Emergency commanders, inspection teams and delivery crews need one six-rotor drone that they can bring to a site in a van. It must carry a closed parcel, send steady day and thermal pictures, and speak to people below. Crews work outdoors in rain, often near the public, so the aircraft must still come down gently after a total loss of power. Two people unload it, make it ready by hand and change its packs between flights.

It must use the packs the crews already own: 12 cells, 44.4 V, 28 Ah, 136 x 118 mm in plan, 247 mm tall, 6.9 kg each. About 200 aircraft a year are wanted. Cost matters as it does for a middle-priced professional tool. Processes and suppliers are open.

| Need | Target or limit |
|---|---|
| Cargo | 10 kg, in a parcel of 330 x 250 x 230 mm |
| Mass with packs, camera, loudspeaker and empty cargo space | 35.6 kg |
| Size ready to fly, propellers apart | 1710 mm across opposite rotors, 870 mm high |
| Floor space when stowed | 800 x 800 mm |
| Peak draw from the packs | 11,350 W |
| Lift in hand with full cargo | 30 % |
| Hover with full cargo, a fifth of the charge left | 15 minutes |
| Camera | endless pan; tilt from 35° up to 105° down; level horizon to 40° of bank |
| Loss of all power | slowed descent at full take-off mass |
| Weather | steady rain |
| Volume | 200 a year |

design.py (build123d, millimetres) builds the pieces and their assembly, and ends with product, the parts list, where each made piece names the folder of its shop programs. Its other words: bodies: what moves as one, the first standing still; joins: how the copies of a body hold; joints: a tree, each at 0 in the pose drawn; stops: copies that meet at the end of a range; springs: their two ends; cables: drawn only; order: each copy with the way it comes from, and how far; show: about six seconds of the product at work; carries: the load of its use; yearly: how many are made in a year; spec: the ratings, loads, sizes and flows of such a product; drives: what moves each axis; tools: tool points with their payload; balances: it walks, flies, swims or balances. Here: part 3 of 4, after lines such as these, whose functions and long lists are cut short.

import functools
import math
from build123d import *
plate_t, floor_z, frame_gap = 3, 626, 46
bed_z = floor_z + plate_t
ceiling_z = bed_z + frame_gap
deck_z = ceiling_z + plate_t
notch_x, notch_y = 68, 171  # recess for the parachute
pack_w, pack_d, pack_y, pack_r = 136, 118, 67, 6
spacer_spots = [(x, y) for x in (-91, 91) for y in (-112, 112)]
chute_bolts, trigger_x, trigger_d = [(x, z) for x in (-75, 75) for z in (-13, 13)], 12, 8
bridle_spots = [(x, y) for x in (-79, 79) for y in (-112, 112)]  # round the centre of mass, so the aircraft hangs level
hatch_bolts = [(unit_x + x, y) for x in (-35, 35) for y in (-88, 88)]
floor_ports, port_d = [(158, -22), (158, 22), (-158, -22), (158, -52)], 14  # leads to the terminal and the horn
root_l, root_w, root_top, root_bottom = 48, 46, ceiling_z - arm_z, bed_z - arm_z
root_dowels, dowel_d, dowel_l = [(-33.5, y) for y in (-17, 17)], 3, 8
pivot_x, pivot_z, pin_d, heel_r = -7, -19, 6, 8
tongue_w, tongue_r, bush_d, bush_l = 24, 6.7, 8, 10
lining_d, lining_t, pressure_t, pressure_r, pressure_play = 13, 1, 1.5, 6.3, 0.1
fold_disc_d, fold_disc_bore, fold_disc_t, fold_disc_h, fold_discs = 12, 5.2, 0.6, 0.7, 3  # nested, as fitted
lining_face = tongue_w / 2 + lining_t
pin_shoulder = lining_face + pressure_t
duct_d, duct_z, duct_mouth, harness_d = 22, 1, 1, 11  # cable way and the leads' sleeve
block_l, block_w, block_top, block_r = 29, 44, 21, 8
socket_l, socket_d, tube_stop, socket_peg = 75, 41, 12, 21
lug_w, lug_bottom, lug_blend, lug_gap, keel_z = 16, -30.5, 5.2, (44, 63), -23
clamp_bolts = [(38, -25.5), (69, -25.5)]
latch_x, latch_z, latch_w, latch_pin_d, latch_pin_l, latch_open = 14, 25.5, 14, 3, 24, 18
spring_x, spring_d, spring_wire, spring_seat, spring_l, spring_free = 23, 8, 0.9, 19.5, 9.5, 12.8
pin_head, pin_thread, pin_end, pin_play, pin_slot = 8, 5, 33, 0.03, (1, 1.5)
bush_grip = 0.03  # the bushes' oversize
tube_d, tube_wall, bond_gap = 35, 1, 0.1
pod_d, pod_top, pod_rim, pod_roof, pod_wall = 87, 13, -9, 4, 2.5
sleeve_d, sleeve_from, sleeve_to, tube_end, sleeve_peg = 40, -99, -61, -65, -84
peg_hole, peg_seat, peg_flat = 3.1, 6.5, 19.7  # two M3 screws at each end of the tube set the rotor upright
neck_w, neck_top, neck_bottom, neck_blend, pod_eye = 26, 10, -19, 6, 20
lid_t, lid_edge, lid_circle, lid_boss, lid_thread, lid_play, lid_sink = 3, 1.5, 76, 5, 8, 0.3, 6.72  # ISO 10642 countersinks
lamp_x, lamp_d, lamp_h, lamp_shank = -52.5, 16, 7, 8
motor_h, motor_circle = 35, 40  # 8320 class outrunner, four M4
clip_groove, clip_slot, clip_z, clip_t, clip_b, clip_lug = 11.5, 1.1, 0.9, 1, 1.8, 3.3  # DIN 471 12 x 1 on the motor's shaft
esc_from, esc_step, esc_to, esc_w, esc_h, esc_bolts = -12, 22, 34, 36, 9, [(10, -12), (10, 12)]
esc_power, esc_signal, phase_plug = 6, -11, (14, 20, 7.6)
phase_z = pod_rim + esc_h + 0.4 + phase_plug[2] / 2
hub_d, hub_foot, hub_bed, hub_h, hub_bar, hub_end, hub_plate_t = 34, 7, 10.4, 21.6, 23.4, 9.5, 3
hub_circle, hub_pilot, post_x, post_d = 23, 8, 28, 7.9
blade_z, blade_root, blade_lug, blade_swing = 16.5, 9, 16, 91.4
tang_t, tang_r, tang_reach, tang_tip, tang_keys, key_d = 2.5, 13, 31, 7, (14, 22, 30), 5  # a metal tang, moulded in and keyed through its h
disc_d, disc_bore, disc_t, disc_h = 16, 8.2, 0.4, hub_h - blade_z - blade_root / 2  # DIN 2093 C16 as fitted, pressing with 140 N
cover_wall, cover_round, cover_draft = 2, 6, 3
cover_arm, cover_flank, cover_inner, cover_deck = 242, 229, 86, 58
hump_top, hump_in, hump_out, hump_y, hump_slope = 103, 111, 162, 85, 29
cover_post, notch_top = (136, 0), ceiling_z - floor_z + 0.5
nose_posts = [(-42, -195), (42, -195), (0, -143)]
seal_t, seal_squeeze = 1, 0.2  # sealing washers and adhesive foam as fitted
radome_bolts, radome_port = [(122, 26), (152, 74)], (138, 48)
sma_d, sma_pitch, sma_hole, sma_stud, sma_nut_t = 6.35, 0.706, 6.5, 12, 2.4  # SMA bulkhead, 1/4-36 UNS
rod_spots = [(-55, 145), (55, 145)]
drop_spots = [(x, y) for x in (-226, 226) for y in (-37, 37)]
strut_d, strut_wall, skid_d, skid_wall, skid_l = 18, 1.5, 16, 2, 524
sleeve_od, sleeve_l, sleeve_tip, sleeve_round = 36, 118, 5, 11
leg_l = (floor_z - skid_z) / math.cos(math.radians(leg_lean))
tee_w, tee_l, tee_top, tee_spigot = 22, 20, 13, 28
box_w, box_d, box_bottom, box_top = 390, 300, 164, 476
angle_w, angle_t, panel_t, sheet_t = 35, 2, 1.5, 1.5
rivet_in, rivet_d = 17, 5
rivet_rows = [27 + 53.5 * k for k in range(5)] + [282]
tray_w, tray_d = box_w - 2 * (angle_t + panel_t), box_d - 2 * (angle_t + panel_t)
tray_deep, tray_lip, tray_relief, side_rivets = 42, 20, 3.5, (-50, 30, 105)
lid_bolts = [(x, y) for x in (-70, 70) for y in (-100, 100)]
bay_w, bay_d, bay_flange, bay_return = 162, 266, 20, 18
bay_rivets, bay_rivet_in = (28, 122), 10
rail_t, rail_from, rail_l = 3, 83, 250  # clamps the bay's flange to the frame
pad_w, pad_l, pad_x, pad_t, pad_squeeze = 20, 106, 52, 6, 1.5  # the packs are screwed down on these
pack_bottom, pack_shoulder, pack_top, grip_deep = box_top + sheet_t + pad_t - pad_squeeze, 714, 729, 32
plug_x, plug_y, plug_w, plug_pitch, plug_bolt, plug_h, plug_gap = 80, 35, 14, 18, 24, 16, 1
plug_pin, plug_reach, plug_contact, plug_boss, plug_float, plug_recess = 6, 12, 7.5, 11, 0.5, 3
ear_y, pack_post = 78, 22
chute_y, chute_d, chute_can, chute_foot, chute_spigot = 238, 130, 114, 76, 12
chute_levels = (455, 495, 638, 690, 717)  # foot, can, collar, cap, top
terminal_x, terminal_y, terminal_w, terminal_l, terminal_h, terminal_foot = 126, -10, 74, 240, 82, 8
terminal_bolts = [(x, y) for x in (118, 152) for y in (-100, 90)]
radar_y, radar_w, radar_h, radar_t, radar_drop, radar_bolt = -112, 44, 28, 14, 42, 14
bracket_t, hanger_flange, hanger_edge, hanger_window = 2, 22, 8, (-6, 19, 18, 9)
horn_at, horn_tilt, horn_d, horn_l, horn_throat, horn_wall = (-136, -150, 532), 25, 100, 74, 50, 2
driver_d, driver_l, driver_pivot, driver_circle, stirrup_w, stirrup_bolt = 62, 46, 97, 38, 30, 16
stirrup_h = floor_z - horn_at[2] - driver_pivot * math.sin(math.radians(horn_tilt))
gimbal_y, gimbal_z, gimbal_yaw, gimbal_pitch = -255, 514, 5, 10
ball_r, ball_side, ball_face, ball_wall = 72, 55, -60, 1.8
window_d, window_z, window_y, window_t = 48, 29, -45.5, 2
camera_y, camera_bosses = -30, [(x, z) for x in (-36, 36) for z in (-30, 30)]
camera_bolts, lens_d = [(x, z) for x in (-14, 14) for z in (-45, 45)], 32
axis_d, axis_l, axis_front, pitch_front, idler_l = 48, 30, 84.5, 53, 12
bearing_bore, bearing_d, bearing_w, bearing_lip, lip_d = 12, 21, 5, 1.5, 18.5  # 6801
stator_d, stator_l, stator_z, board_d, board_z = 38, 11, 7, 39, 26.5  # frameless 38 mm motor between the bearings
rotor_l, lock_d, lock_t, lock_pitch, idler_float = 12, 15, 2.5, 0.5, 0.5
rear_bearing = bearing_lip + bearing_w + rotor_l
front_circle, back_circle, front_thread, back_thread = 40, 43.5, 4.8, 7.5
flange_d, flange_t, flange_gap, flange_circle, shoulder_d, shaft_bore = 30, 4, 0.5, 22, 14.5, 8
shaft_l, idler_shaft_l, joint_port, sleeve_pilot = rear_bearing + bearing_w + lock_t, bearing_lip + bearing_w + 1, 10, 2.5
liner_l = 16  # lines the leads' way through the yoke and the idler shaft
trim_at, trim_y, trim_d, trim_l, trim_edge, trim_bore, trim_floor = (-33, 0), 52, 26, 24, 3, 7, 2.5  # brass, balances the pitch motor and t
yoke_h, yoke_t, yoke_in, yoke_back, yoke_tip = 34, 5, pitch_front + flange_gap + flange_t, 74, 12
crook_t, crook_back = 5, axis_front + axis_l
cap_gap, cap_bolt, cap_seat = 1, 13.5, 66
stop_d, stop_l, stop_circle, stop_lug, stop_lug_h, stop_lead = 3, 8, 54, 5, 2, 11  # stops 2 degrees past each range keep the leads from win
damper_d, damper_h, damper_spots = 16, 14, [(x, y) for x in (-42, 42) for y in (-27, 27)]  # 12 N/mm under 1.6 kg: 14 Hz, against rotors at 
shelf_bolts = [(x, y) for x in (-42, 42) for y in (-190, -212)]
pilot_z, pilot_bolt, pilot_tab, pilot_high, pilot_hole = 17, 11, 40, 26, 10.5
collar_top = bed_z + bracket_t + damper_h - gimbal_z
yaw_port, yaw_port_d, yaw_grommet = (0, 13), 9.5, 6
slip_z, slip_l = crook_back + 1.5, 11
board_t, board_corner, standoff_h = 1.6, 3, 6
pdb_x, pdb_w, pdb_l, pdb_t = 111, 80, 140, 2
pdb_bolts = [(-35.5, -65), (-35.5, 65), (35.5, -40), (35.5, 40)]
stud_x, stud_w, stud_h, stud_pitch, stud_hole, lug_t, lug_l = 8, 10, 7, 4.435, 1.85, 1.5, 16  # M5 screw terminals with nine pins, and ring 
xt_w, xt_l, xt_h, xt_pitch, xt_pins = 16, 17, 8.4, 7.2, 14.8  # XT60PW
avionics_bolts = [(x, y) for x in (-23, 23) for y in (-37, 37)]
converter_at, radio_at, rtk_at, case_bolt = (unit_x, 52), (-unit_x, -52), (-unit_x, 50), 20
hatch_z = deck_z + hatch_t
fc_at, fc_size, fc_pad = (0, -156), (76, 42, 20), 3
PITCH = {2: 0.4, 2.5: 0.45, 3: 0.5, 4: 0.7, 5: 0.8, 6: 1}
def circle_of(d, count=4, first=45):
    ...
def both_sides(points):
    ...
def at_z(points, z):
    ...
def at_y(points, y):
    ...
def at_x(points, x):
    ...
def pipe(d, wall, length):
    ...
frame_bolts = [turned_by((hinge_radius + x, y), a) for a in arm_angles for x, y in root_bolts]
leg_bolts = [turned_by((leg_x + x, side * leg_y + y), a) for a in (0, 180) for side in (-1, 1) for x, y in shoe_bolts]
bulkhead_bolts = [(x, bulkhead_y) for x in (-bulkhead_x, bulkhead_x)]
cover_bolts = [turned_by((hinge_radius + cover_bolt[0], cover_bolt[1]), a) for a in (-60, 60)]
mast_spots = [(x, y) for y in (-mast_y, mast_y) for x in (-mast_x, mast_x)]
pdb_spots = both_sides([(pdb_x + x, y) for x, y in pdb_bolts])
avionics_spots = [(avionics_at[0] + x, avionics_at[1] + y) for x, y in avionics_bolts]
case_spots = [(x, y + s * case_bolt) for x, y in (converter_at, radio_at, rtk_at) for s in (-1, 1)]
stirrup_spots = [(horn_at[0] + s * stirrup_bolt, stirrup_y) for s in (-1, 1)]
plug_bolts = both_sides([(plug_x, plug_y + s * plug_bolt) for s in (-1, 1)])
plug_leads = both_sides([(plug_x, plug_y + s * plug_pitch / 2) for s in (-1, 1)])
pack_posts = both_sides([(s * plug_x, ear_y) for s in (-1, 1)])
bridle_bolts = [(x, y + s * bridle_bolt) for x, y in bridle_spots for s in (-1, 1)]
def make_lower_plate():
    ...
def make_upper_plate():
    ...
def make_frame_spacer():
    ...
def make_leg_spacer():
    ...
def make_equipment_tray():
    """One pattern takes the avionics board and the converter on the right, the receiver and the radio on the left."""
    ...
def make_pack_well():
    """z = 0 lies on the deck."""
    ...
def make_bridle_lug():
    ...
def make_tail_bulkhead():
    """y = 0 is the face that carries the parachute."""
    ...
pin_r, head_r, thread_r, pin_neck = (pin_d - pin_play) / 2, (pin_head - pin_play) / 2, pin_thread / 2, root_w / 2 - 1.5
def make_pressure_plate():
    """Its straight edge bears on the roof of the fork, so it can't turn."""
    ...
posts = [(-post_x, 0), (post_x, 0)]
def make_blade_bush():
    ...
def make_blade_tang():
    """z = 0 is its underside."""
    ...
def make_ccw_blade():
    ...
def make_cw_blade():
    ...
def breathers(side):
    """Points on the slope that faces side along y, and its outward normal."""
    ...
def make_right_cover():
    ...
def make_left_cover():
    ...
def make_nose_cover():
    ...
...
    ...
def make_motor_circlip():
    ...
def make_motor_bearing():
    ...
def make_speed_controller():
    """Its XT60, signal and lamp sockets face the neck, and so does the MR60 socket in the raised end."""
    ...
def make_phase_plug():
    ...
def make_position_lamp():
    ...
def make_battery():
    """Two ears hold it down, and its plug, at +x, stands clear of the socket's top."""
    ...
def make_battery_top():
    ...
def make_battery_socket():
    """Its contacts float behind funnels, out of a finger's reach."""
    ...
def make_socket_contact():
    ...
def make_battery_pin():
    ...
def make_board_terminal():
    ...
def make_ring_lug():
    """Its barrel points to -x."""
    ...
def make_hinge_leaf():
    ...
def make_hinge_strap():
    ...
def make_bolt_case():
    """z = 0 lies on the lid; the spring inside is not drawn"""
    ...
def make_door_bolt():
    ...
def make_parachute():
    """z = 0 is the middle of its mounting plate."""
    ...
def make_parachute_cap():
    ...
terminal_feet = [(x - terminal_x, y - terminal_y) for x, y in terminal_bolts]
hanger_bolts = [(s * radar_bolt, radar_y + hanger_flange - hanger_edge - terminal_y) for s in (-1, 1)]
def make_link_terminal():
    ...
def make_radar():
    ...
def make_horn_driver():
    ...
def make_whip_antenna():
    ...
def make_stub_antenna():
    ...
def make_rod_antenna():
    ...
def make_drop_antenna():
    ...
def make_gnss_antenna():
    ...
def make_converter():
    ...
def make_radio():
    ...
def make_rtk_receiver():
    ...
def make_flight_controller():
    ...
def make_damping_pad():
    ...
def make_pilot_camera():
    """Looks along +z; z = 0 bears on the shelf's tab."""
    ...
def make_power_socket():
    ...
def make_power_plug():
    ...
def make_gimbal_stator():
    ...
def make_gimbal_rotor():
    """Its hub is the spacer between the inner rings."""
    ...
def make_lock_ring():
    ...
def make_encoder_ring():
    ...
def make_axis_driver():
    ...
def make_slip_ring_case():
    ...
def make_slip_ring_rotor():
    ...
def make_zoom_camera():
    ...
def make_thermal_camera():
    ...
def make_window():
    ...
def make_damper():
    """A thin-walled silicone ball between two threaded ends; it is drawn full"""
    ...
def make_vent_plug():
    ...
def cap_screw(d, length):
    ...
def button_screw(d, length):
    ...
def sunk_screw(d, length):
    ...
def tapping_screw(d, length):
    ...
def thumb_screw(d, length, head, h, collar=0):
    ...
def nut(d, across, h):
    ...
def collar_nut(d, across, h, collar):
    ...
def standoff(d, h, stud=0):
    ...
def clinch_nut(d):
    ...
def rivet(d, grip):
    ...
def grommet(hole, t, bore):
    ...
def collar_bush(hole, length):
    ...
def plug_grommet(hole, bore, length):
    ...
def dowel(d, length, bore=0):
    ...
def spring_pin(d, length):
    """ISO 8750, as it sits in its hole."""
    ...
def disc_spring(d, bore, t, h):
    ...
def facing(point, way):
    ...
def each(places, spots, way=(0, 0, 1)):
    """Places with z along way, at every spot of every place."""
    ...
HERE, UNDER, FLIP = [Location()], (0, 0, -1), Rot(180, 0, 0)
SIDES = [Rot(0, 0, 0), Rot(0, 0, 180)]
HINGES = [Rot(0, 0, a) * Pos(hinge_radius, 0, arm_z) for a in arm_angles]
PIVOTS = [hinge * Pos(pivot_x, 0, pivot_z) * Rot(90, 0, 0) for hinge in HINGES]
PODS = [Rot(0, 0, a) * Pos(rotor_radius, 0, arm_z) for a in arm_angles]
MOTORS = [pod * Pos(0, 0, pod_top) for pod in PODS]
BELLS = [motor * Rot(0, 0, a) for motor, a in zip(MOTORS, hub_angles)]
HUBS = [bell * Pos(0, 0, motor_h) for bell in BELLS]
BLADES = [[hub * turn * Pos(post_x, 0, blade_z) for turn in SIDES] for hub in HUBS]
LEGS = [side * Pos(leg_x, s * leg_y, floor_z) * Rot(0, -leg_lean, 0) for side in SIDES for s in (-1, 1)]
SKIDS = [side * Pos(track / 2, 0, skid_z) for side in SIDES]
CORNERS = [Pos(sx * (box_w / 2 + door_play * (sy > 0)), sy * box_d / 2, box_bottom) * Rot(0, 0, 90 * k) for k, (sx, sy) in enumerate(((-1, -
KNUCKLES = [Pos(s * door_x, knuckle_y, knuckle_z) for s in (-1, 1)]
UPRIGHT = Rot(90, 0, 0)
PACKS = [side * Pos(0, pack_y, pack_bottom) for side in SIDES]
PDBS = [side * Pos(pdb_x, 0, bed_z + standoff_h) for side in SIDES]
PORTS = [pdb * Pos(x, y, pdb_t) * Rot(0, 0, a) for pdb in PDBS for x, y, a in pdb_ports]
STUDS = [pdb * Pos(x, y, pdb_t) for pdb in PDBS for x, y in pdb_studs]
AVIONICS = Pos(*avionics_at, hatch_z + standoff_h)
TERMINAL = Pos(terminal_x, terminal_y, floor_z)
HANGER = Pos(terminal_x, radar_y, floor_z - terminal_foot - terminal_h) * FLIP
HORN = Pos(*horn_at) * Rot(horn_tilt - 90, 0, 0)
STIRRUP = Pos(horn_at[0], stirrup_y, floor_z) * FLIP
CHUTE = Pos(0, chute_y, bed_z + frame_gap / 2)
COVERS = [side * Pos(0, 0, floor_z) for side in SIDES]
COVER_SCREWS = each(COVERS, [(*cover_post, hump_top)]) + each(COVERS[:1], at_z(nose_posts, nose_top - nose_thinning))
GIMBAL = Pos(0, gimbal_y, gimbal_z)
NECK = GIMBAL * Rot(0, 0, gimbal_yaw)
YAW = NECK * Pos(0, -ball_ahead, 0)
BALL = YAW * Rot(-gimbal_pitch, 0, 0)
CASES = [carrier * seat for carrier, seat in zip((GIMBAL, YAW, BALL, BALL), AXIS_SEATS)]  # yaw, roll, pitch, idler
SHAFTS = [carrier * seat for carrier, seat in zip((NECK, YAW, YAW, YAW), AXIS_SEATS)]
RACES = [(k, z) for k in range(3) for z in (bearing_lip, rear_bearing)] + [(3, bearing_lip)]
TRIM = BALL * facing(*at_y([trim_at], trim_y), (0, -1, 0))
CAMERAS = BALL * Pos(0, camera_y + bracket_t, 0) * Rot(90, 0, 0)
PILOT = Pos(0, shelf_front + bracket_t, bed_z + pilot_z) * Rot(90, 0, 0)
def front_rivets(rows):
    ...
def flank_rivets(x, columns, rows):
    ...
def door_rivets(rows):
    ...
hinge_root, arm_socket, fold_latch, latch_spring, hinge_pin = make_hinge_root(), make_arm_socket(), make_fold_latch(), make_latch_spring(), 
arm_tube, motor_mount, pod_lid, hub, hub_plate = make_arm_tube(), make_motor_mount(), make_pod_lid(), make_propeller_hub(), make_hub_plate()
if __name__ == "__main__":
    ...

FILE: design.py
    motor_base, motor_stator, motor_winding, motor_bearing = make_motor_base(), make_motor_stator(), make_motor_winding(), make_motor_bearing()
    motor_ring, motor_bell, motor_circlip, esc, lamp = make_motor_ring(), make_motor_bell(), make_motor_circlip(), make_speed_controller(), make_position_lamp()
    frame_spacer, leg_spacer, leg_socket, leg_strut = make_frame_spacer(), make_leg_spacer(), make_leg_socket(), make_leg_strut()
    skid_tee, skid, skid_sleeve = make_skid_tee(), make_skid(), make_skid_sleeve()
    box_angle, side_panel, bay_end, battery_pad = make_box_angle(), make_box_side_panel(), make_bay_end(), make_battery_pad()
    battery, battery_top, battery_socket, socket_contact, pack_pin = make_battery(), make_battery_top(), make_battery_socket(), make_socket_contact(), make_battery_pin()
    floor_grommet, cable_bush, shaft_liner = grommet(port_d, plate_t, port_d - 3), collar_bush(duct_d, tube_stop - 0.2), pipe(shaft_bore - bond_gap, 0.5, liner_l)
    seal = Pos(0, 0, -seal_squeeze) * pipe(7, 1.9, seal_t + seal_squeeze)
    pdb, xt_socket, xt_plug = make_distribution_board(), make_power_socket(), make_power_plug()
    whip, stub, rod, drop = make_whip_antenna(), make_stub_antenna(), make_rod_antenna(), make_drop_antenna()
    axis_housing, axis_shaft, stator, rotor = make_axis_housing(), make_axis_shaft(), make_gimbal_stator(), make_gimbal_rotor()
    encoder_ring, axis_driver, side_cap, window, damper = make_encoder_ring(), make_axis_driver(), make_side_cap(), make_window(), make_damper()
    inner_ring, outer_ring, bush, spacer_bush = pipe(14.9, 1.45, bearing_w), pipe(bearing_d, 2.9, bearing_w), pipe(bush_d + bush_grip, 1, bush_l), pipe(7, 1.9, 4)
    thrust_washer, blade_disc, blade_tang, blade_bush = pipe(16, 3.8, 1.6), disc_spring(disc_d, disc_bore, disc_t, disc_h), make_blade_tang(), make_blade_bush()
    lining, pressure_plate, hinge_nut = pipe(lining_d, 3.4, lining_t), make_pressure_plate(), collar_nut(pin_thread, 8, 4.7, 1.5)
    fold_disc, harness_grommet, motor_plug = disc_spring(fold_disc_d, fold_disc_bore, fold_disc_t, fold_disc_h), plug_grommet(duct_d, harness_d, 4), make_phase_plug()
    latch_pin, root_pin, stop_pin = dowel(latch_pin_d, latch_pin_l), spring_pin(dowel_d, dowel_l), spring_pin(stop_d, stop_l)
    lock_nut, sma_nut, clinch_4, clinch_5 = nut(3, 5.5, 4), nut(sma_d, 8, sma_nut_t), clinch_nut(4), clinch_nut(5)
    board_post, nose_post, hump_post, battery_post = standoff(3, standoff_h, 8), standoff(3, 9, 8), standoff(3, 47, 8), standoff(4, pack_post)
    long_rivet, short_rivet, tray_rivet, bay_rivet = rivet(rivet_d, 5), rivet(rivet_d, 3.5), rivet(rivet_d, 3), rivet(3, 3)
    pack_well, equipment_tray, bridle_lug, bay_rail, cover_gasket = make_pack_well(), make_equipment_tray(), make_bridle_lug(), make_bay_rail(), make_cover_gasket()
    lid_beam, door_keeper, leaf, strap, door_bolt_case, door_bolt = make_lid_beam(), make_door_keeper(), make_hinge_leaf(), make_hinge_strap(), make_bolt_case(), make_door_bolt()
    board_terminal, ring_lug, vent_plug = make_board_terminal(), make_ring_lug(), make_vent_plug()
    bearing_carrier, lock_ring, pitch_dowel = make_bearing_carrier(), make_lock_ring(), dowel(joint_port, 2 * sleeve_pilot, shaft_bore)
    tray_rows = (rivet_rows[0], rivet_rows[-1])
    lid_screw, tapper = sunk_screw(3, 8), tapping_screw(2.9, 9.5)
    pack_screw = thumb_screw(4, 12, 16, 3.5, 6)

    assembly = Compound(children=[
        Pos(0, 0, floor_z) * make_lower_plate(),  # Lower plate-1
        Pos(0, 0, ceiling_z) * make_upper_plate(),  # Upper plate-1
        Pos(0, notch_y, bed_z + frame_gap / 2) * make_tail_bulkhead(),  # Tail bulkhead-1
        *[p * frame_spacer for p in each(HERE, at_z(spacer_spots, bed_z))],  # Frame spacer
        *[p * leg_spacer for p in each(HERE, at_z(leg_bolts, bed_z))],  # Leg spacer
        *[p * hinge_root for p in HINGES],  # Hinge root
        *[p * root_pin for p in each(HINGES, at_z(root_dowels, root_bottom - plate_t))],  # Root pin
        *[p * harness_grommet for p in each(HINGES, [(-root_l, 0, duct_z)], (1, 0, 0))],  # Harness grommet
        *[p * button_screw(4, 10) for p in each(HERE, at_z(frame_bolts + bulkhead_bolts, floor_z), UNDER)],  # Lower frame screw
        *[p * button_screw(4, 10) for p in each(HERE, at_z(frame_bolts + spacer_spots + bulkhead_bolts, deck_z))],  # Upper frame screw
        *[Pos(*p, deck_z) * bridle_lug for p in bridle_spots],  # Bridle lug
        *[p * cap_screw(5, 12) for p in each(HERE, at_z(bridle_bolts, ceiling_z), UNDER)],  # Bridle screw
        *[p * Pos(0, 0, deck_z) * equipment_tray for p in SIDES],  # Equipment tray
        *[p * button_screw(3, 6) for p in each(SIDES, at_z(hatch_bolts, hatch_z))],  # Tray screw
        *[Pos(*p, floor_z) * floor_grommet for p in floor_ports],  # Floor grommet

        *[p * arm_socket for p in HINGES],  # Arm socket
        *[p * bush for p in each(HINGES, [(pivot_x, -tongue_w / 2, pivot_z), (pivot_x, tongue_w / 2 - bush_l, pivot_z)], (0, 1, 0))],  # Hinge bush
        *[p * lining for p in each(HINGES, [(pivot_x, -lining_face, pivot_z), (pivot_x, tongue_w / 2, pivot_z)], (0, 1, 0))],  # Hinge lining
        *[p * Pos(0, 0, -pin_shoulder) * pressure_plate for p in PIVOTS],  # Pressure plate
        *[p * hinge_pin for p in PIVOTS],  # Hinge pin
        *[p * Pos(0, 0, root_w / 2 + i * fold_disc_t) * fold_disc for p in PIVOTS for i in range(fold_discs)],  # Hinge disc spring
        *[p * Pos(0, 0, root_w / 2 + (fold_discs - 1) * fold_disc_t + fold_disc_h) * hinge_nut for p in PIVOTS],  # Hinge nut
        *[p * Pos(latch_x, 0, latch_z) * fold_latch for p in HINGES],  # Fold latch
        *[p * latch_pin for p in each(HINGES, [(latch_x, -latch_pin_l / 2, latch_z)], (0, 1, 0))],  # Latch pin
        *[p * Pos(spring_x, 0, spring_seat) * latch_spring for p in HINGES],  # Latch spring
        *[p * cap_screw(4, 16) for p in each(HINGES, at_y(clamp_bolts, lug_w / 2), (0, 1, 0))],  # Clamp screw
        *[p * Pos(tube_stop, 0, 0) * Rot(0, 90, 0) * arm_tube for p in HINGES],  # Arm tube
        *[p * motor_mount for p in PODS],  # Motor mount
        *[p * cable_bush for p in each(HINGES, [(tube_stop, 0, duct_z)], (-1, 0, 0))],  # Cable bush
        *[p * facing((x, s * y, 0), (0, s, 0)) * button_screw(3, 6) for places in zip(HINGES, PODS) for s in (-1, 1) for p, x, y in zip(places, (socket_peg, sleeve_peg), (block_w / 2, peg_flat))],  # Tube screw
        *[p * Pos(lamp_x, 0, neck_bottom) * lamp for p in PODS],  # Position lamp
        *[p * Pos(0, 0, pod_rim - lid_t) * pod_lid for p in PODS],  # Pod lid
        *[p * Pos(0, 0, pod_rim) * esc for p in PODS],  # Speed controller
        *[p * Pos(esc_from, esc_power, pod_rim + (esc_h - xt_h) / 2) * Rot(0, 0, 180) * xt_plug for p in PODS],  # Controller plug
        *[p * Pos(esc_step, 0, phase_z) * motor_plug for p in PODS],  # Phase plug
        *[p * lid_screw for p in each(PODS, at_z(circle_of(lid_circle) + esc_bolts, pod_rim - lid_t), UNDER)],  # Lid screw
        *[p * cap_screw(4, 10) for p in each(PODS, at_z(circle_of(motor_circle), pod_top - pod_roof), UNDER)],  # Motor screw
        *[p * motor_base for p in MOTORS],  # Motor base
        *[p * motor_stator for p in MOTORS],  # Motor stator
        *[p * motor_winding for p in MOTORS],  # Motor winding
        *[p * Pos(0, 0, z) * motor_bearing for p in MOTORS for z in (2, 20)],  # Motor bearing
        *[p * motor_ring for p in BELLS],  # Motor magnet ring
        *[p * motor_bell for p in BELLS],  # Motor bell
        *[p * Pos(0, 0, clip_z) * motor_circlip for p in BELLS],  # Motor circlip

        *[p * hub for p in HUBS],  # Propeller hub
        *[p * Pos(0, 0, hub_h) * hub_plate for p in HUBS],  # Hub plate
        *[p * cap_screw(3, 30) for p in each(HUBS, at_z(circle_of(hub_circle), hub_h + hub_plate_t))],  # Hub screw
        *[p * button_screw(4, 12) for p in each(HUBS, at_z(posts, hub_h + hub_plate_t))],  # Post screw
        *[p * thrust_washer for p in each(HUBS, at_z(posts, hub_bed))],  # Blade washer
        *[p * blade_disc for p in each(HUBS, at_z(posts, blade_z + blade_root / 2))],  # Disc spring
        *[p * blade for blade in [make_cw_blade()] for pair in BLADES[0::2] for p in pair],  # CW blade
        *[p * make_ccw_blade() for pair in BLADES[1::2] for p in pair],  # CCW blade
        *[p * Pos(0, 0, -tang_t / 2) * blade_tang for pair in BLADES for p in pair],  # Blade tang
        *[p * blade_bush for pair in BLADES for p in pair],  # Blade bush

        *[p * leg_socket for p in LEGS],  # Leg socket
        *[p * Pos(0, 0, tee_top - leg_l) * leg_strut for p in LEGS],  # Leg strut
        *[p * Pos(0, 0, -leg_l) * skid_tee for p in LEGS],  # Skid tee
        *[p * skid for p in each(SKIDS, [(0, -skid_l / 2, 0)], (0, 1, 0))],  # Skid
        *[p * facing((0, s * (skid_l / 2 + sleeve_tip - sleeve_l), 0), (0, s, 0)) * skid_sleeve for p in SKIDS for s in (-1, 1)],  # Skid sleeve
        *[p * cap_screw(4, 60) for p in each(HERE, at_z(leg_bolts, deck_z))],  # Leg bolt

        Pos(0, 0, box_top) * make_battery_bay(),  # Battery bay-1
        *[p * Pos(0, bay_d / 2, box_top) * Rot(90, 0, 0) * bay_end for p in SIDES],  # Bay end
        *[p * bay_rivet for p in each(SIDES, [(bay_w / 2, s * (bay_d / 2 - bay_rivet_in), box_top + z) for s in (-1, 1) for z in bay_rivets], (1, 0, 0))],  # Bay rivet
        *[p * clinch_5 for p in each(HERE, at_z(lid_bolts, box_top + sheet_t))],  # Bay nut
        *[p * Pos(0, 0, floor_z - sheet_t - rail_t) * bay_rail for p in SIDES],  # Bay rail
        *[p * button_screw(4, 16) for p in each(HERE, at_z(spacer_spots, floor_z - sheet_t - rail_t), UNDER)],  # Bay screw
        *[p * Pos(0, pack_y, deck_z) * pack_well for p in SIDES],  # Pack well
        *[p * Pos(s * pad_x, 0, pad_squeeze - pad_t) * battery_pad for p in PACKS for s in (-1, 1)],  # Battery pad
        *[p * battery for p in PACKS],  # Battery
        *[p * Pos(0, 0, pack_shoulder - pack_bottom) * battery_top for p in PACKS],  # Battery top
        *[p * Pos(plug_x, plug_y, deck_z) * battery_socket for p in SIDES],  # Battery socket
        *[Pos(*p, deck_z + plug_h - plug_recess) * socket_contact for p in plug_leads],  # Socket contact
        *[Pos(*p, deck_z + plug_h + plug_gap) * pack_pin for p in plug_leads],  # Pack pin
        *[p * battery_post for p in each(HERE, at_z(pack_posts, deck_z))],  # Battery post
        *[p * button_screw(4, 10) for p in each(HERE, at_z(pack_posts, ceiling_z), UNDER)],  # Battery post screw
        *[p * pack_screw for p in each(HERE, at_z(pack_posts, deck_z + pack_post + 6))],  # Battery thumb screw

        Pos(0, 0, box_top) * Rot(0, 180, 0) * make_box_lid(),  # Box lid-1
        *[Pos(0, y, box_top - sheet_t) * FLIP * lid_beam for x, y in lid_bolts[:2]],  # Lid beam
        *[p * bay_rivet for p in each(HERE, at_z(beam_spots, box_top))],  # Beam rivet
        *[p * button_screw(5, 8) for p in each(HERE, at_z(lid_bolts, box_top - 2 * sheet_t), UNDER)],  # Box lid screw
        Pos(0, 0, box_bottom) * make_box_floor(),  # Box floor-1
        Pos(0, -tray_d / 2, box_bottom) * UPRIGHT * make_box_end_panel(),  # Box end panel-1
        *[Pos(x, 0, box_bottom) * Rot(0, 0, 90) * UPRIGHT * side_panel for x in (-tray_w / 2 - panel_t, tray_w / 2)],  # Box side panel
        *[p * box_angle for p in CORNERS[:2]],  # Box angle
        *[p * long_rivet for p in front_rivets(tray_rows[:1]) + flank_rivets(box_w / 2, side_columns[:1], tray_rows)],  # Floor rivet
        *[p * short_rivet for p in front_rivets(rivet_rows[1:]) + flank_rivets(box_w / 2, side_columns[:1], rivet_rows[1:-1])],  # Panel rivet
        *[p * tray_rivet for p in flank_rivets(box_w / 2 - angle_t, side_rivets, tray_rows) + each(HERE, at_z(leaf_spots, box_bottom - sheet_t), UNDER)],  # Tray rivet
        Pos(0, tray_d / 2 + panel_t, box_bottom) * UPRIGHT * make_box_door(),  # Box door-1

        CORNERS[2] * make_right_door_angle(),  # Right door angle-1
        CORNERS[3] * make_left_door_angle(),  # Left door angle-1
        *[p * Rot(0, 0, 180) * leaf for p in KNUCKLES],  # Hinge leaf
        *[p * UPRIGHT * strap for p in KNUCKLES],  # Hinge strap
        *[Pos(x, 0, 0) * door_keeper for x, y in bolt_spots],  # Door keeper
        *[p * long_rivet for p in door_rivets(rivet_rows[:2] + rivet_rows[-2:])],  # Strap rivet
        *[p * short_rivet for p in door_rivets(rivet_rows[2:-2])],  # Door rivet
        *[Pos(*p, box_top) * door_bolt_case for p in bolt_spots],  # Bolt case
        *[Pos(*p, box_top) * door_bolt for p in bolt_spots],  # Door bolt

        COVERS[0] * make_right_cover(),  # Right cover-1
        COVERS[1] * make_left_cover(),  # Left cover-1
        COVERS[0] * make_nose_cover(),  # Nose cover-1
        COVERS[0] * make_radome(),  # Radome-1
        *[p * vent_plug for cover, side in zip(COVERS, (-1, 1)) for p in each([cover], *breathers(side))],  # Vent plug
        *[p * Pos(0, 0, deck_z) * cover_gasket for p in SIDES],  # Cover gasket
        Pos(0, 0, deck_z) * make_nose_gasket(),  # Nose gasket-1
        COVERS[0] * Pos(*radome_port, hump_top) * pipe(32, 12, seal_t),  # Antenna pad-1
        COVERS[0] * Pos(*radome_port, hump_top + seal_t) * make_gnss_antenna(),  # GNSS antenna-1
        *[p * seal for p in COVER_SCREWS + each(COVERS[:1], at_z(radome_bolts, hump_top))],  # Sealing washer
        *[p * tapper for p in each(COVERS[:1], at_z(radome_bolts, hump_top - cover_wall), UNDER)],  # Radome screw
        *[p * spacer_bush for p in each(SIDES, at_z(cover_bolts, deck_z))],  # Cover spacer
        *[p * button_screw(3, 16) for p in each(COVERS, at_z(cover_bolts, cover_deck))],  # Deck screw
        *[p * hump_post for p in each(SIDES, [(*cover_post, hatch_z)])],  # Hump post
        *[p * nose_post for p in each(HERE, at_z(nose_posts, deck_z))],  # Nose post
        *[p * Pos(0, 0, seal_t) * button_screw(3, 8) for p in COVER_SCREWS],  # Cover screw

        *[p * board_post for p in each(HERE, at_z(pdb_spots, bed_z) + at_z(avionics_spots, hatch_z))],  # Board post
        *[p * lock_nut for p in each(HERE, at_z(pdb_spots, floor_z) + at_z(avionics_spots + both_sides([cover_post]), deck_z) + at_z(nose_posts, ceiling_z), UNDER)],  # Post nut
        *[p * pdb for p in PDBS],  # Distribution board
        *[p * xt_socket for p in PORTS],  # Power socket
        *[p * xt_plug for p in PORTS],  # Power plug
        *[p * board_terminal for p in STUDS],  # Board terminal
        *[p * Pos(0, 0, stud_h) * ring_lug for p in STUDS],  # Ring lug
        *[p * Pos(0, 0, stud_h + lug_t) * button_screw(5, 8) for p in STUDS],  # Lug screw
        AVIONICS * make_avionics_board(),  # Avionics board-1
        *[p * button_screw(3, 6) for p in each(PDBS, at_z(pdb_bolts, pdb_t)) + each([AVIONICS], at_z(avionics_bolts, board_t))],  # Board screw
        Pos(*converter_at, hatch_z) * make_converter(),  # Converter-1
        Pos(*radio_at, hatch_z) * make_radio(),  # Radio-1
        Pos(*rtk_at, hatch_z) * make_rtk_receiver(),  # RTK receiver-1
        *[p * button_screw(3, 8) for p in each(HERE, at_z(case_spots, deck_z) + at_z(plug_bolts, ceiling_z), UNDER)],  # Case screw
        Pos(*fc_at, bed_z) * make_damping_pad(),  # Damping pad-1
        Pos(*fc_at, bed_z + fc_pad) * make_flight_controller(),  # Flight controller-1
        *[p * stub for p in each(HERE, at_z(mast_spots[:2], deck_z))],  # Stub antenna
        *[p * whip for p in each(HERE, at_z(mast_spots[2:], deck_z))],  # Whip antenna
        *[p * rod for p in each(HERE, at_z(rod_spots, deck_z))],  # Rod antenna
        *[p * drop for p in each(HERE, at_z(drop_spots, floor_z), UNDER)],  # Drop antenna
        *[p * sma_nut for p in each(HERE, at_z(drop_spots, bed_z)) + each(HERE, at_z(mast_spots + rod_spots, ceiling_z), UNDER)],  # Antenna nut

        CHUTE * make_parachute(),  # Parachute-1
        Pos(0, chute_y, chute_levels[3]) * make_parachute_cap(),  # Parachute cap-1
        *[p * cap_screw(4, 14) for p in each([CHUTE], at_y(chute_bolts, notch_y + 4 - chute_y), (0, 1, 0))],  # Parachute screw
        TERMINAL * make_link_terminal(),  # Link terminal-1
        *[p * button_screw(4, 10) for p in each(HERE, at_z(terminal_bolts, bed_z))],  # Terminal screw
        HANGER * make_radar_hanger(),  # Radar hanger-1
        HANGER * Pos(0, 0, radar_drop) * Rot(-90, 0, 0) * make_radar(),  # Radar-1
        *[p * button_screw(3, 8) for p in each([HANGER], [(s * radar_bolt, -bracket_t, radar_drop) for s in (-1, 1)], (0, -1, 0))],  # Radar screw
        *[p * button_screw(3, 8) for p in each([HANGER], [(s * radar_bolt, hanger_edge - hanger_flange, bracket_t) for s in (-1, 1)])],  # Hanger screw
        HORN * make_horn(),  # Horn-1
        HORN * Pos(0, 0, horn_l) * make_horn_driver(),  # Horn driver-1
        *[p * button_screw(3, 8) for p in each([HORN], at_z(circle_of(driver_circle, 3, 30), horn_l - 3), UNDER)],  # Horn screw
        STIRRUP * make_horn_stirrup(),  # Horn stirrup-1
        *[STIRRUP * facing((s * (driver_d / 2 + bracket_t), 0, stirrup_h), (s, 0, 0)) * button_screw(4, 10) for s in (-1, 1)],  # Horn pivot screw
        *[p * clinch_4 for p in each([STIRRUP], [(s * stirrup_bolt, 0, bracket_t) for s in (-1, 1)]) + each(HERE, at_z(shelf_bolts, bed_z + bracket_t))],  # Bracket nut
        *[p * button_screw(4, 8) for p in each(HERE, at_z(stirrup_spots, bed_z)) + each(HERE, at_z(shelf_bolts, floor_z), UNDER)],  # Bracket screw

        Pos(0, 0, bed_z) * make_gimbal_shelf(),  # Gimbal shelf-1
        PILOT * make_pilot_camera(),  # Pilot camera-1
        *[p * cap_screw(2, 6) for p in each([PILOT], [(s * pilot_bolt, 0, bracket_t) for s in (-1, 1)])],  # Pilot camera screw
        *[p * damper for p in each([GIMBAL], at_z(damper_spots, collar_top - damper_h))],  # Damper
        *[p * button_screw(3, 5) for p in each([GIMBAL], at_z(damper_spots, bed_z - gimbal_z), UNDER) + each([GIMBAL], at_z(damper_spots, collar_top + bracket_t))],  # Damper screw
        GIMBAL * Pos(0, 0, collar_top) * make_damper_plate(),  # Damper plate-1
        GIMBAL * Pos(*yaw_port, collar_top) * grommet(yaw_grommet, bracket_t, 3.5),  # Gimbal grommet-1
        GIMBAL * make_gimbal_collar(),  # Gimbal collar-1
        *[p * cap_screw(2.5, 25) for p in each([GIMBAL], at_z(circle_of(back_circle), collar_top + bracket_t))],  # Collar screw
        GIMBAL * Pos(0, 0, slip_z) * make_slip_ring_case(),  # Slip ring case-1
        NECK * Pos(0, 0, slip_z - 10) * make_slip_ring_rotor(),  # Slip ring rotor-1
        *[p * axis_housing for p in CASES[:3]],  # Axis housing
        CASES[3] * make_idler_housing(),  # Idler housing-1
        *[p * axis_shaft for p in SHAFTS[:3]],  # Axis shaft
        SHAFTS[3] * make_idler_shaft(),  # Idler shaft-1
        SHAFTS[3] * Pos(0, 0, -flange_gap - flange_t - sleeve_pilot) * shaft_liner,  # Shaft liner-1
        *[CASES[k] * Pos(0, 0, z) * outer_ring for k, z in RACES],  # Bearing outer ring
        *[SHAFTS[k] * Pos(0, 0, z) * inner_ring for k, z in RACES],  # Bearing inner ring
        *[p * Pos(0, 0, stator_z) * stator for p in CASES[:3]],  # Gimbal stator
        *[p * Pos(0, 0, rear_bearing - rotor_l) * rotor for p in SHAFTS[:3]],  # Gimbal rotor
        *[p * Pos(0, 0, rear_bearing) * bearing_carrier for p in CASES[:3]],  # Bearing carrier
        *[p * Pos(0, 0, shaft_l - lock_t) * lock_ring for p in SHAFTS[:3]],  # Lock ring
        *[p * Pos(0, 0, shaft_l - lock_t + 0.3) * encoder_ring for p in SHAFTS[:3]],  # Encoder ring
        *[p * Pos(0, 0, board_z) * axis_driver for p in CASES[:3]],  # Axis driver
        YAW * make_yaw_arm(),  # Yaw arm-1
        YAW * make_pitch_yoke(),  # Pitch yoke-1
        *[p * Pos(0, 0, -flange_gap - flange_t - sleeve_pilot) * pitch_dowel for p in SHAFTS[2:]],  # Pitch dowel
        *[p * stop_pin for p in each([YAW], at_y(roll_stops, axis_front - flange_gap), (0, -1, 0)) + each([YAW], at_x([pitch_stop], ball_side + flange_gap), (1, 0, 0))],  # Stop pin
        *[p * cap_screw(2.5, 4) for p in each(CASES[1:2], at_z(circle_of(front_circle)[2:], 0), UNDER)],  # Stop screw
        *[p * button_screw(3, 10) for p in each(SHAFTS[:2], at_z(circle_of(flange_circle), yoke_back - axis_front), UNDER)],  # Output screw
        *[p * button_screw(3, 8) for p in each(SHAFTS[2:], at_z(circle_of(flange_circle), pitch_front - yoke_in - yoke_t), UNDER)],  # Yoke screw
        *[p * button_screw(2.5, 10) for p in each(CASES[1:2], at_z(circle_of(back_circle), axis_l + crook_t))],  # Roll screw
        BALL * make_ball_front(),  # Ball front-1
        BALL * make_ball_rear(),  # Ball rear-1
        TRIM * make_trim_weight(),  # Trim weight-1
        TRIM * Pos(0, 0, trim_floor) * tapper,  # Trim screw-1
        *[p * button_screw(2.5, 6) for p in each(CASES[2:], at_z(circle_of(front_circle), pitch_front - ball_side), UNDER)],  # Ball screw
        *[YAW * turn * side_cap for turn in (Rot(0, 0, 0), Rot(0, 180, 0))],  # Side cap
        *[YAW * facing((s * cap_seat, y, z), (s, 0, 0)) * cap_screw(2.5, 8) for s in (1, -1) for y, z in cap_bolts],  # Cap screw
        BALL * facing((0, window_y, window_z), (0, -1, 0)) * window,  # Thermal window-1
        BALL * facing((0, window_y, -window_z), (0, -1, 0)) * window,  # Zoom window-1
        CAMERAS * make_camera_plate(),  # Camera plate-1
        CAMERAS * Pos(0, window_z, 0) * make_thermal_camera(),  # Thermal camera-1
        CAMERAS * Rot(0, 0, 180) * Pos(0, window_z, 0) * make_zoom_camera(),  # Zoom camera-1
        *[p * cap_screw(2, 6) for p in each([CAMERAS], at_z(camera_bolts, bracket_t))],  # Camera screw
        *[p * tapper for p in each([CAMERAS], at_z(camera_bosses, 0), UNDER)],  # Camera plate screw
    ])


# ================================================================ the product
def of(name, *numbers):
    return [f"{name}-{n}" for n in numbers]


def run(name, first, last):
    return of(name, *range(first, last + 1))


def share(name, k, count=1):
    """The copies that belong to the k-th of several like units."""
    return run(name, k * count + 1, (k + 1) * count)


def spot(place, x=0, y=0, z=0):
    return [round(v, 3) for v in (place * Pos(x, y, z)).position]


def way(place, x, y, z):
    return [round(v, 5) for v in (place * Pos(x, y, z)).position - place.position]


def put(copies, side=(0, 0, 1), travel=40, place=Location()):
    return {"put": copies, "from": way(place, *side), "travel": travel}


def group(name, first, *steps):
    return {"group": name, "steps": [{"put": first}, *steps]}


def thread(male, d, start, end, pitch=None):
    return {"male": male, "d": d, "pitch": pitch or PITCH[d], "from": list(start), "to": list(end)}


def taps(d, spots, z, depth):
    return [thread(False, d, (x, y, z), (x, y, z + depth)) for x, y in spots]


def made(name, material, finish, **more):
    return {name: {"folder": name.lower().replace(" ", "_"), "material": material, "finish": finish, **more}}


def bought(name, what, finish, grams=None, material=None, **more):
    return {name: {"bought": what, "finish": finish, **({"grams": grams} if grams else {}), **({"material": material} if material else {}), **more}}


ALLOY, STRONG, SHEET, LAMINATE = "aluminium 6061-T6", "aluminium 7075-T6", "aluminium 5052-H32", "phenolic laminate"
CARBON, BLACK, COVER, SILVER, DARK = "#2b2b2d anodised", "#1e1e20 anodised", "#3a3a3c plastic", "#c9c8c4 paint", "blackened steel"
MATT = "#262628 paint"
MOTOR = "outrunner motor 8320 100 KV 12S 2200 W"
PACK, SOCKET = "smart lithium battery 12S 44.4 V 28 Ah with protection board, fuse and thermistor", "blind-mate anti-spark socket 60 V 150 A with floating, shrouded contacts"
CHUTE_UNIT, SLIP_RING = "rescue parachute for 50 kg with launcher, four-leg bridle, stop output and its own cell", "capsule slip ring 12.5 mm, 12 ways 2 A, 100 Mbit Ethernet"
STRAP_HINGE, SPRING_BOLT = "riveted strap hinge 20 x 92 x 48", "self-clinching spring bolt 6 mm with pull knob and rest position"
SMA = [thread(True, sma_d, (0, 0, 0), (0, 0, -sma_stud), sma_pitch)]
CASE_TAPS = taps(3, [(0, -case_bolt), (0, case_bolt)], 0, 7)
CAMERA_TAPS = taps(2, [(x, z - window_z) for x, z in camera_bolts if z > 0], 0, -6)
post_threads = lambda h: [thread(True, 3, (0, 0, 0), (0, 0, -8)), thread(False, 3, (0, 0, h), (0, 0, h - min(h - 0.8, 9)))]

pieces = {
    **made("Lower plate", STRONG, CARBON), **made("Upper plate", STRONG, CARBON), **made("Tail bulkhead", ALLOY, BLACK),
    **made("Frame spacer", ALLOY, BLACK), **made("Leg spacer", ALLOY, BLACK), **made("Equipment tray", ALLOY, BLACK), **made("Bridle lug", STRONG, BLACK),
    **made("Hinge root", ALLOY, BLACK), **made("Arm socket", ALLOY, BLACK), **made("Fold latch", STRONG, "#58585a anodised"),
    **made("Hinge pin", "stainless steel 420", "stainless steel", threads=[thread(True, pin_thread, (0, 0, pin_end), (0, 0, pin_neck + 2))]),
    **made("Latch spring", "stainless steel 304", "stainless steel"),
    **made("Pressure plate", "stainless steel 304", "stainless steel"), **made("Blade tang", STRONG, "aluminium"), **made("Blade bush", "phosphor bronze", "bronze"),
    **made("Arm tube", STRONG, CARBON), **made("Motor mount", ALLOY, BLACK), **made("Pod lid", ALLOY, BLACK),
    **made("Propeller hub", STRONG, "aluminium"), **made("Hub plate", STRONG, "aluminium"),
    **made("CW blade", "PA6-GF30", "#38383a plastic"), **made("CCW blade", "PA6-GF30", "#38383a plastic"),
    **made("Leg socket", ALLOY, BLACK), **made("Leg strut", STRONG, CARBON), **made("Skid", STRONG, CARBON), **made("Skid tee", ALLOY, BLACK),
    **made("Skid sleeve", "foam", "black rubber"),
    **made("Battery bay", SHEET, BLACK), **made("Bay end", SHEET, BLACK), **made("Battery pad", "foam", "black rubber"),
    **made("Bay rail", ALLOY, BLACK), **made("Pack well", "ASA", "#1c1c1e plastic"),
    **made("Box lid", SHEET, BLACK), **made("Box floor", SHEET, BLACK), **made("Box angle", "aluminium 6063-T6", "aluminium"),
    **made("Box end panel", LAMINATE, "#3c3c3e plastic"), **made("Box side panel", LAMINATE, "#3c3c3e plastic"), **made("Box door", LAMINATE, "#3c3c3e plastic"),
    **made("Right door angle", "aluminium 6063-T6", "aluminium"), **made("Left door angle", "aluminium 6063-T6", "aluminium"),
    **made("Lid beam", "aluminium 6063-T6", BLACK), **made("Door keeper", "stainless steel 304", "stainless steel"),
    **made("Right cover", "ASA", COVER), **made("Left cover", "ASA", COVER), **made("Nose cover", "ASA", COVER), **made("Radome", "PA12", MATT),
    **made("Cover gasket", "foam", "black rubber"), **made("Nose gasket", "foam", "black rubber"),
    **made("Distribution board", "FR4", "green"), **made("Avionics board", "FR4", "green"),
    **made("Radar hanger", SHEET, BLACK), **made("Horn", "PA12", MATT), **made("Horn stirrup", SHEET, BLACK),
    **made("Gimbal shelf", SHEET, BLACK), **made("Damper plate", ALLOY, BLACK), **made("Gimbal collar", ALLOY, SILVER),
    **made("Axis housing", ALLOY, SILVER), **made("Idler housing", ALLOY, SILVER), **made("Idler shaft", STRONG, "aluminium"),
    **made("Axis shaft", STRONG, "aluminium", threads=[thread(True, bearing_bore, (0, 0, shaft_l), (0, 0, shaft_l - lock_t - lock_pitch), lock_pitch)]),
    **made("Bearing carrier", ALLOY, "aluminium"), **made("Trim weight", "brass C360", "brass"),
    **made("Yaw arm", ALLOY, SILVER), **made("Pitch yoke", ALLOY, SILVER), **made("Camera plate", ALLOY, BLACK),
    **made("Ball front", "PA12", SILVER), **made("Ball rear", "PA12", SILVER), **made("Side cap", "PA12", SILVER),

    **bought("Motor base", MOTOR, BLACK, 60, ALLOY, threads=taps(4, circle_of(motor_circle), 0, 6.5)),
    **bought("Motor stator", MOTOR, "steel", 194, "electrical steel M270-35A"), **bought("Motor winding", MOTOR, "copper", 120, "copper"),
    **bought("Motor bearing", MOTOR, "steel", 11, "bearing steel 100Cr6"), **bought("Motor magnet ring", MOTOR, BLACK, 128, "mild steel S235"),
    **bought("Motor bell", MOTOR, "aluminium", 70, STRONG, threads=taps(3, circle_of(hub_circle), motor_h, -8)),
    **bought("Motor circlip", MOTOR, "steel", 0.5, "stainless spring steel 301"),
    **bought("Speed controller", "potted sensorless speed controller 12S 60 A, CAN with current report, stop input, XT60 and MR60 sockets", "black plastic", 75, threads=taps(3, esc_bolts, 0, 7)),
    **bought("Position lamp", "LED position lamp 5 V 1 W", "#303032 plastic", 3),
    **bought("Battery", PACK, "#1c1c1e plastic", 6700), **bought("Battery top", PACK, "#c4c4c6 plastic", 200), **bought("Pack pin", PACK, "brass", 3, "brass C360"),
    **bought("Battery socket", SOCKET, "black plastic", 25, threads=taps(3, [(0, -plug_bolt), (0, plug_bolt)], 0, 8)), **bought("Socket contact", SOCKET, "brass", 3, "brass C360"),
    **bought("Power socket", "XT60PW board socket 60 A", "#e8b020 plastic", 4, "PA6"), **bought("Power plug", "XT60 cable plug 60 A", "#e8b020 plastic", 4, "PA6"),
    **bought("Controller plug", "XT60 cable plug 60 A", "#e8b020 plastic", 4, "PA6"), **bought("Phase plug", "MR60 three-pole cable plug 60 A", "#e8b020 plastic", 5, "PA6"),
    **bought("Board terminal", "solder-in screw terminal M5, 10 x 10, 85 A continuous", "zinc steel", 4.5, "brass C360", threads=taps(5, [(0, 0)], stud_h, -stud_h)),
    **bought("Ring lug", "crimp ring lug M5 for 8 AWG", "copper", 3, "copper"),
    **bought("Converter", "DC-DC converter 48 V to 12 V 150 W, fused", "aluminium", 130, threads=CASE_TAPS),
    **bought("Radio", "15 km data and video radio 12 V 8 W with Ethernet and fan", "black plastic", 140, threads=CASE_TAPS),
    **bought("RTK receiver", "dual-antenna RTK receiver 5 V 1.5 W", "black plastic", 65, threads=CASE_TAPS),
    **bought("Flight controller", "flight controller 5 V 3 W with two power inputs, three inertial units and barometers", "#44464a paint", 90),
    **bought("Damping pad", "self-adhesive damping foam pad 70 x 36 x 3", "grey rubber", 2, "foam"),
    **bought("GNSS antenna", "active GNSS patch antenna 25 x 25", "#c8b89a plastic", 22),
    **bought("Antenna pad", "double-sided foam tape ring 32 x 8 x 1", "grey rubber", 0.2, "foam"),
    **bought("Sealing washer", "sealing washer 7 x 3.2 x 1.2", "black rubber", 0.1, "rubber EPDM"),
    **bought("Stub antenna", "helical RTK antenna, SMA bulkhead", "#222224 plastic", 22, threads=SMA),
    **bought("Whip antenna", "glass-fibre whip antenna, SMA bulkhead", "#dcdcdc plastic", 28, threads=SMA),
    **bought("Rod antenna", "rod antenna 2.4 GHz, SMA bulkhead", "#303032 plastic", 10, threads=SMA),
    **bought("Drop antenna", "rod antenna 4G/5G, SMA bulkhead", "#303032 plastic", 12, threads=SMA),
    **bought("Parachute", CHUTE_UNIT, "#58585c paint", 1800),
    **bought("Parachute cap", CHUTE_UNIT, "#f08232 plastic", 60),
    **bought("Link terminal", "4G/5G link terminal and mission computer 12 V 20 W with Ethernet switch and video input", "#28282a paint", 780,
             threads=taps(4, terminal_feet, 0, -10) + taps(3, hanger_bolts, -terminal_foot - terminal_h, 8)),
    **bought("Radar", "obstacle radar 77 GHz 12 V 2 W", "#111112 plastic", 30, threads=taps(3, [(-radar_bolt, 0), (radar_bolt, 0)], 0, 7)),
    **bought("Horn driver", "loudspeaker driver with amplifier 12 V 30 W", "#28282a paint", 340, threads=taps(3, circle_of(driver_circle, 3, 30), 0, 8) + [
        thread(False, 4, (s * driver_d / 2, 0, driver_pivot - horn_l), (s * (driver_d / 2 - 9), 0, driver_pivot - horn_l)) for s in (-1, 1)]),
    **bought("Pilot camera", "pilot's camera 5 V 1 W", "#808084 paint", 9, threads=taps(2, [(-pilot_bolt, 0), (pilot_bolt, 0)], 0, -5)),
    **bought("Damper", "hollow silicone damping ball 16 x 14, 3 N/mm, M3 both ends", "black rubber", 2, "silicone", threads=taps(3, [(0, 0)], 0, 4) + taps(3, [(0, 0)], damper_h, -4)),
    **bought("Slip ring case", SLIP_RING, "black plastic", 3), **bought("Slip ring rotor", SLIP_RING, "black plastic", 2),
    **bought("Gimbal stator", "frameless torque motor 38 x 11, 12 V 10 W", "copper", 40), **bought("Gimbal rotor", "frameless torque motor 38 x 11, 12 V 10 W", "steel", 16),
    **bought("Encoder ring", "encoder ring magnet 22 x 15 x 1.5", "steel", 3), **bought("Axis driver", "round motor driver board with magnetic encoder 12 V 2 A", "green", 4),
    **bought("Lock ring", "slotted lock ring M12 x 0.5, 15 x 2.5", "stainless steel", 1.2, "stainless steel 303", threads=[thread(False, bearing_bore, (0, 0, 0), (0, 0, lock_t), lock_pitch)]),
    **bought("Pitch dowel", "hollow dowel 10 x 8 x 5", "stainless steel", 1.1, "stainless steel 303"),
    **bought("Thermal camera", "thermal imager 640 x 512, 19 mm, 12 V 3 W", "black plastic", 110, threads=CAMERA_TAPS),
    **bought("Zoom camera", "10x zoom camera block with tracker, two-channel Ethernet encoder and inertial unit 12 V 5 W", "black plastic", 150, threads=CAMERA_TAPS),
    **bought("Thermal window", "coated germanium window 47.4 x 2, 8 to 14 um", "#1b2233 plastic", 19),
    **bought("Zoom window", "coated optical window 47.4 x 2", "#1b2233 plastic", 9, "glass"),
    **bought("Bearing outer ring", "BEARING 6801", "steel"), **bought("Bearing inner ring", "BEARING 6801", "steel"),
    **bought("Hinge bush", "plain bearing bush 6 x 8 x 10", "bronze", 2, "sintered bronze"), **bought("Cover spacer", "nylon spacer 7 x 3.2 x 4", "black plastic", 0.2, "PA6"),
    **bought("Board post", "hexagon standoff M3 x 6, male and female", "brass", 1.5, "brass C360", threads=post_threads(standoff_h)),
    **bought("Nose post", "hexagon standoff M3 x 9, male and female", "brass", 2, "brass C360", threads=post_threads(9)),
    **bought("Hump post", "hexagon standoff M3 x 47, male and female", "aluminium", 4, ALLOY, threads=post_threads(47)),
    **bought("Battery post", "hexagon standoff M4 x 22, female", "stainless steel", 5, "stainless steel 303", threads=taps(4, [(0, 0)], 0, 9) + taps(4, [(0, 0)], pack_post, -9)),
    **bought("Battery thumb screw", "knurled thumb screw DIN 464 M4 x 12 with locking patch", "stainless steel", 8, "stainless steel 303", threads=[thread(True, 4, (0, 0, 0), (0, 0, -12))]),
    **bought("Hinge leaf", STRAP_HINGE, DARK, 13, "stainless steel 304"), **bought("Hinge strap", STRAP_HINGE, DARK, 22, "stainless steel 304"),
    **bought("Bolt case", SPRING_BOLT, DARK, 6, "stainless steel 303"), **bought("Door bolt", SPRING_BOLT, DARK, 8, "stainless steel 303"),
    **bought("Vent plug", "push-in membrane vent for a 5 mm hole", "black rubber", 0.2, "rubber EPDM"),
    **bought("Disc spring", "disc spring DIN 2093 C16, 16 x 8.2 x 0.4, free 0.9", "stainless steel", 0.5, "stainless spring steel 301"),
    **bought("Hinge disc spring", "disc spring 12 x 5.2 x 0.6, free 0.95", "stainless steel", 0.4, "stainless spring steel 301"),
    **bought("Hinge lining", "friction washer 13 x 6.2 x 1, resin-bonded brake lining", "#4a4038 plastic", 0.2, LAMINATE),
    **bought("Latch pin", "ISO2338 3x24", "stainless steel"),
    **bought("Root pin", "coiled spring pin ISO 8750 3 x 8", "stainless steel", 0.2, "stainless steel 420"),
    **bought("Harness grommet", "split plug grommet 22 x 11", "black rubber", 2.5, "rubber EPDM"),
    **bought("Stop pin", "coiled spring pin ISO 8750 3 x 8", "stainless steel", 0.2, "stainless steel 420"),
    **bought("Antenna nut", "SMA jam nut 1/4-36 UNS", "brass", 0.4, "brass C360", threads=[thread(False, sma_d, (0, 0, 0), (0, 0, sma_nut_t), sma_pitch)]),
    **bought("Floor grommet", "grommet 14 x 11, for 3 mm plate", "black rubber", 1, "rubber EPDM"), **bought("Gimbal grommet", "grommet 6 x 3.5, for 2 mm plate", "black rubber", 0.2, "rubber EPDM"),
    **bought("Cable bush", "nylon cable bush for a 22 mm hole", "black plastic", 0.7, "PA6"), **bought("Shaft liner", "nylon sleeve for an 8 mm hole, 16 long", "black plastic", 0.2, "PA6"),
    **bought("Blade washer", "NYLON M8", "white plastic"),
}
# Every screw in a metal thread is set with threadlocker, and the ball's seam is closed with liquid gasket; neither is drawn
for standard, names in {
        "ISO7380 M4x10": ("Lower frame screw", "Upper frame screw", "Battery post screw", "Terminal screw", "Horn pivot screw"), "ISO7380 M4x12": ("Post screw",),
        "ISO7380 M4x16": ("Bay screw",), "ISO4762 M5x12": ("Bridle screw",),
        "ISO7380 M4x8": ("Bracket screw",), "ISO7380 M5x8": ("Box lid screw", "Lug screw"), "ISO7380 M3x16": ("Deck screw",), "ISO7380 M3x10": ("Output screw",),
        "ISO7380 M3x8": ("Cover screw", "Case screw", "Radar screw", "Hanger screw", "Horn screw", "Yoke screw"), "ISO7380 M3x6": ("Board screw", "Tube screw", "Tray screw"),
        "ISO7380 M3x5": ("Damper screw",), "ISO7380 M2.5x10": ("Roll screw",), "ISO7380 M2.5x6": ("Ball screw",), "ISO10642 M3x8": ("Lid screw",),
        "ISO4762 M4x60": ("Leg bolt",), "ISO4762 M4x16": ("Clamp screw",), "ISO4762 M4x14": ("Parachute screw",), "ISO4762 M4x10": ("Motor screw",),
        "ISO4762 M3x30": ("Hub screw",), "ISO4762 M2.5x25": ("Collar screw",), "ISO4762 M2.5x8": ("Cap screw",), "ISO4762 M2x6": ("Pilot camera screw", "Camera screw"),
        "TAPPING 2.9x9.5": ("Radome screw", "Camera plate screw", "Trim screw"), "RIVET 5x5": ("Floor rivet", "Strap rivet"),
        "RIVET 5x3.5": ("Panel rivet", "Door rivet"), "RIVET 5x3": ("Tray rivet",), "RIVET 3x3": ("Bay rivet", "Beam rivet"),
        "ISO4762 M2.5x4": ("Stop screw",), "ISO7040 M5": ("Hinge nut",), "ISO10511 M3": ("Post nut",),
        "CLINCH M4": ("Bracket nut",), "CLINCH M5": ("Bay nut",)}.items():
    pieces.update({name: {"bought": standard, "finish": DARK} for name in names})

bodies, joints, stops, joins, springs, drives, arm_steps, blade_steps = {"frame": []}, [], [], [], [], [], [], []
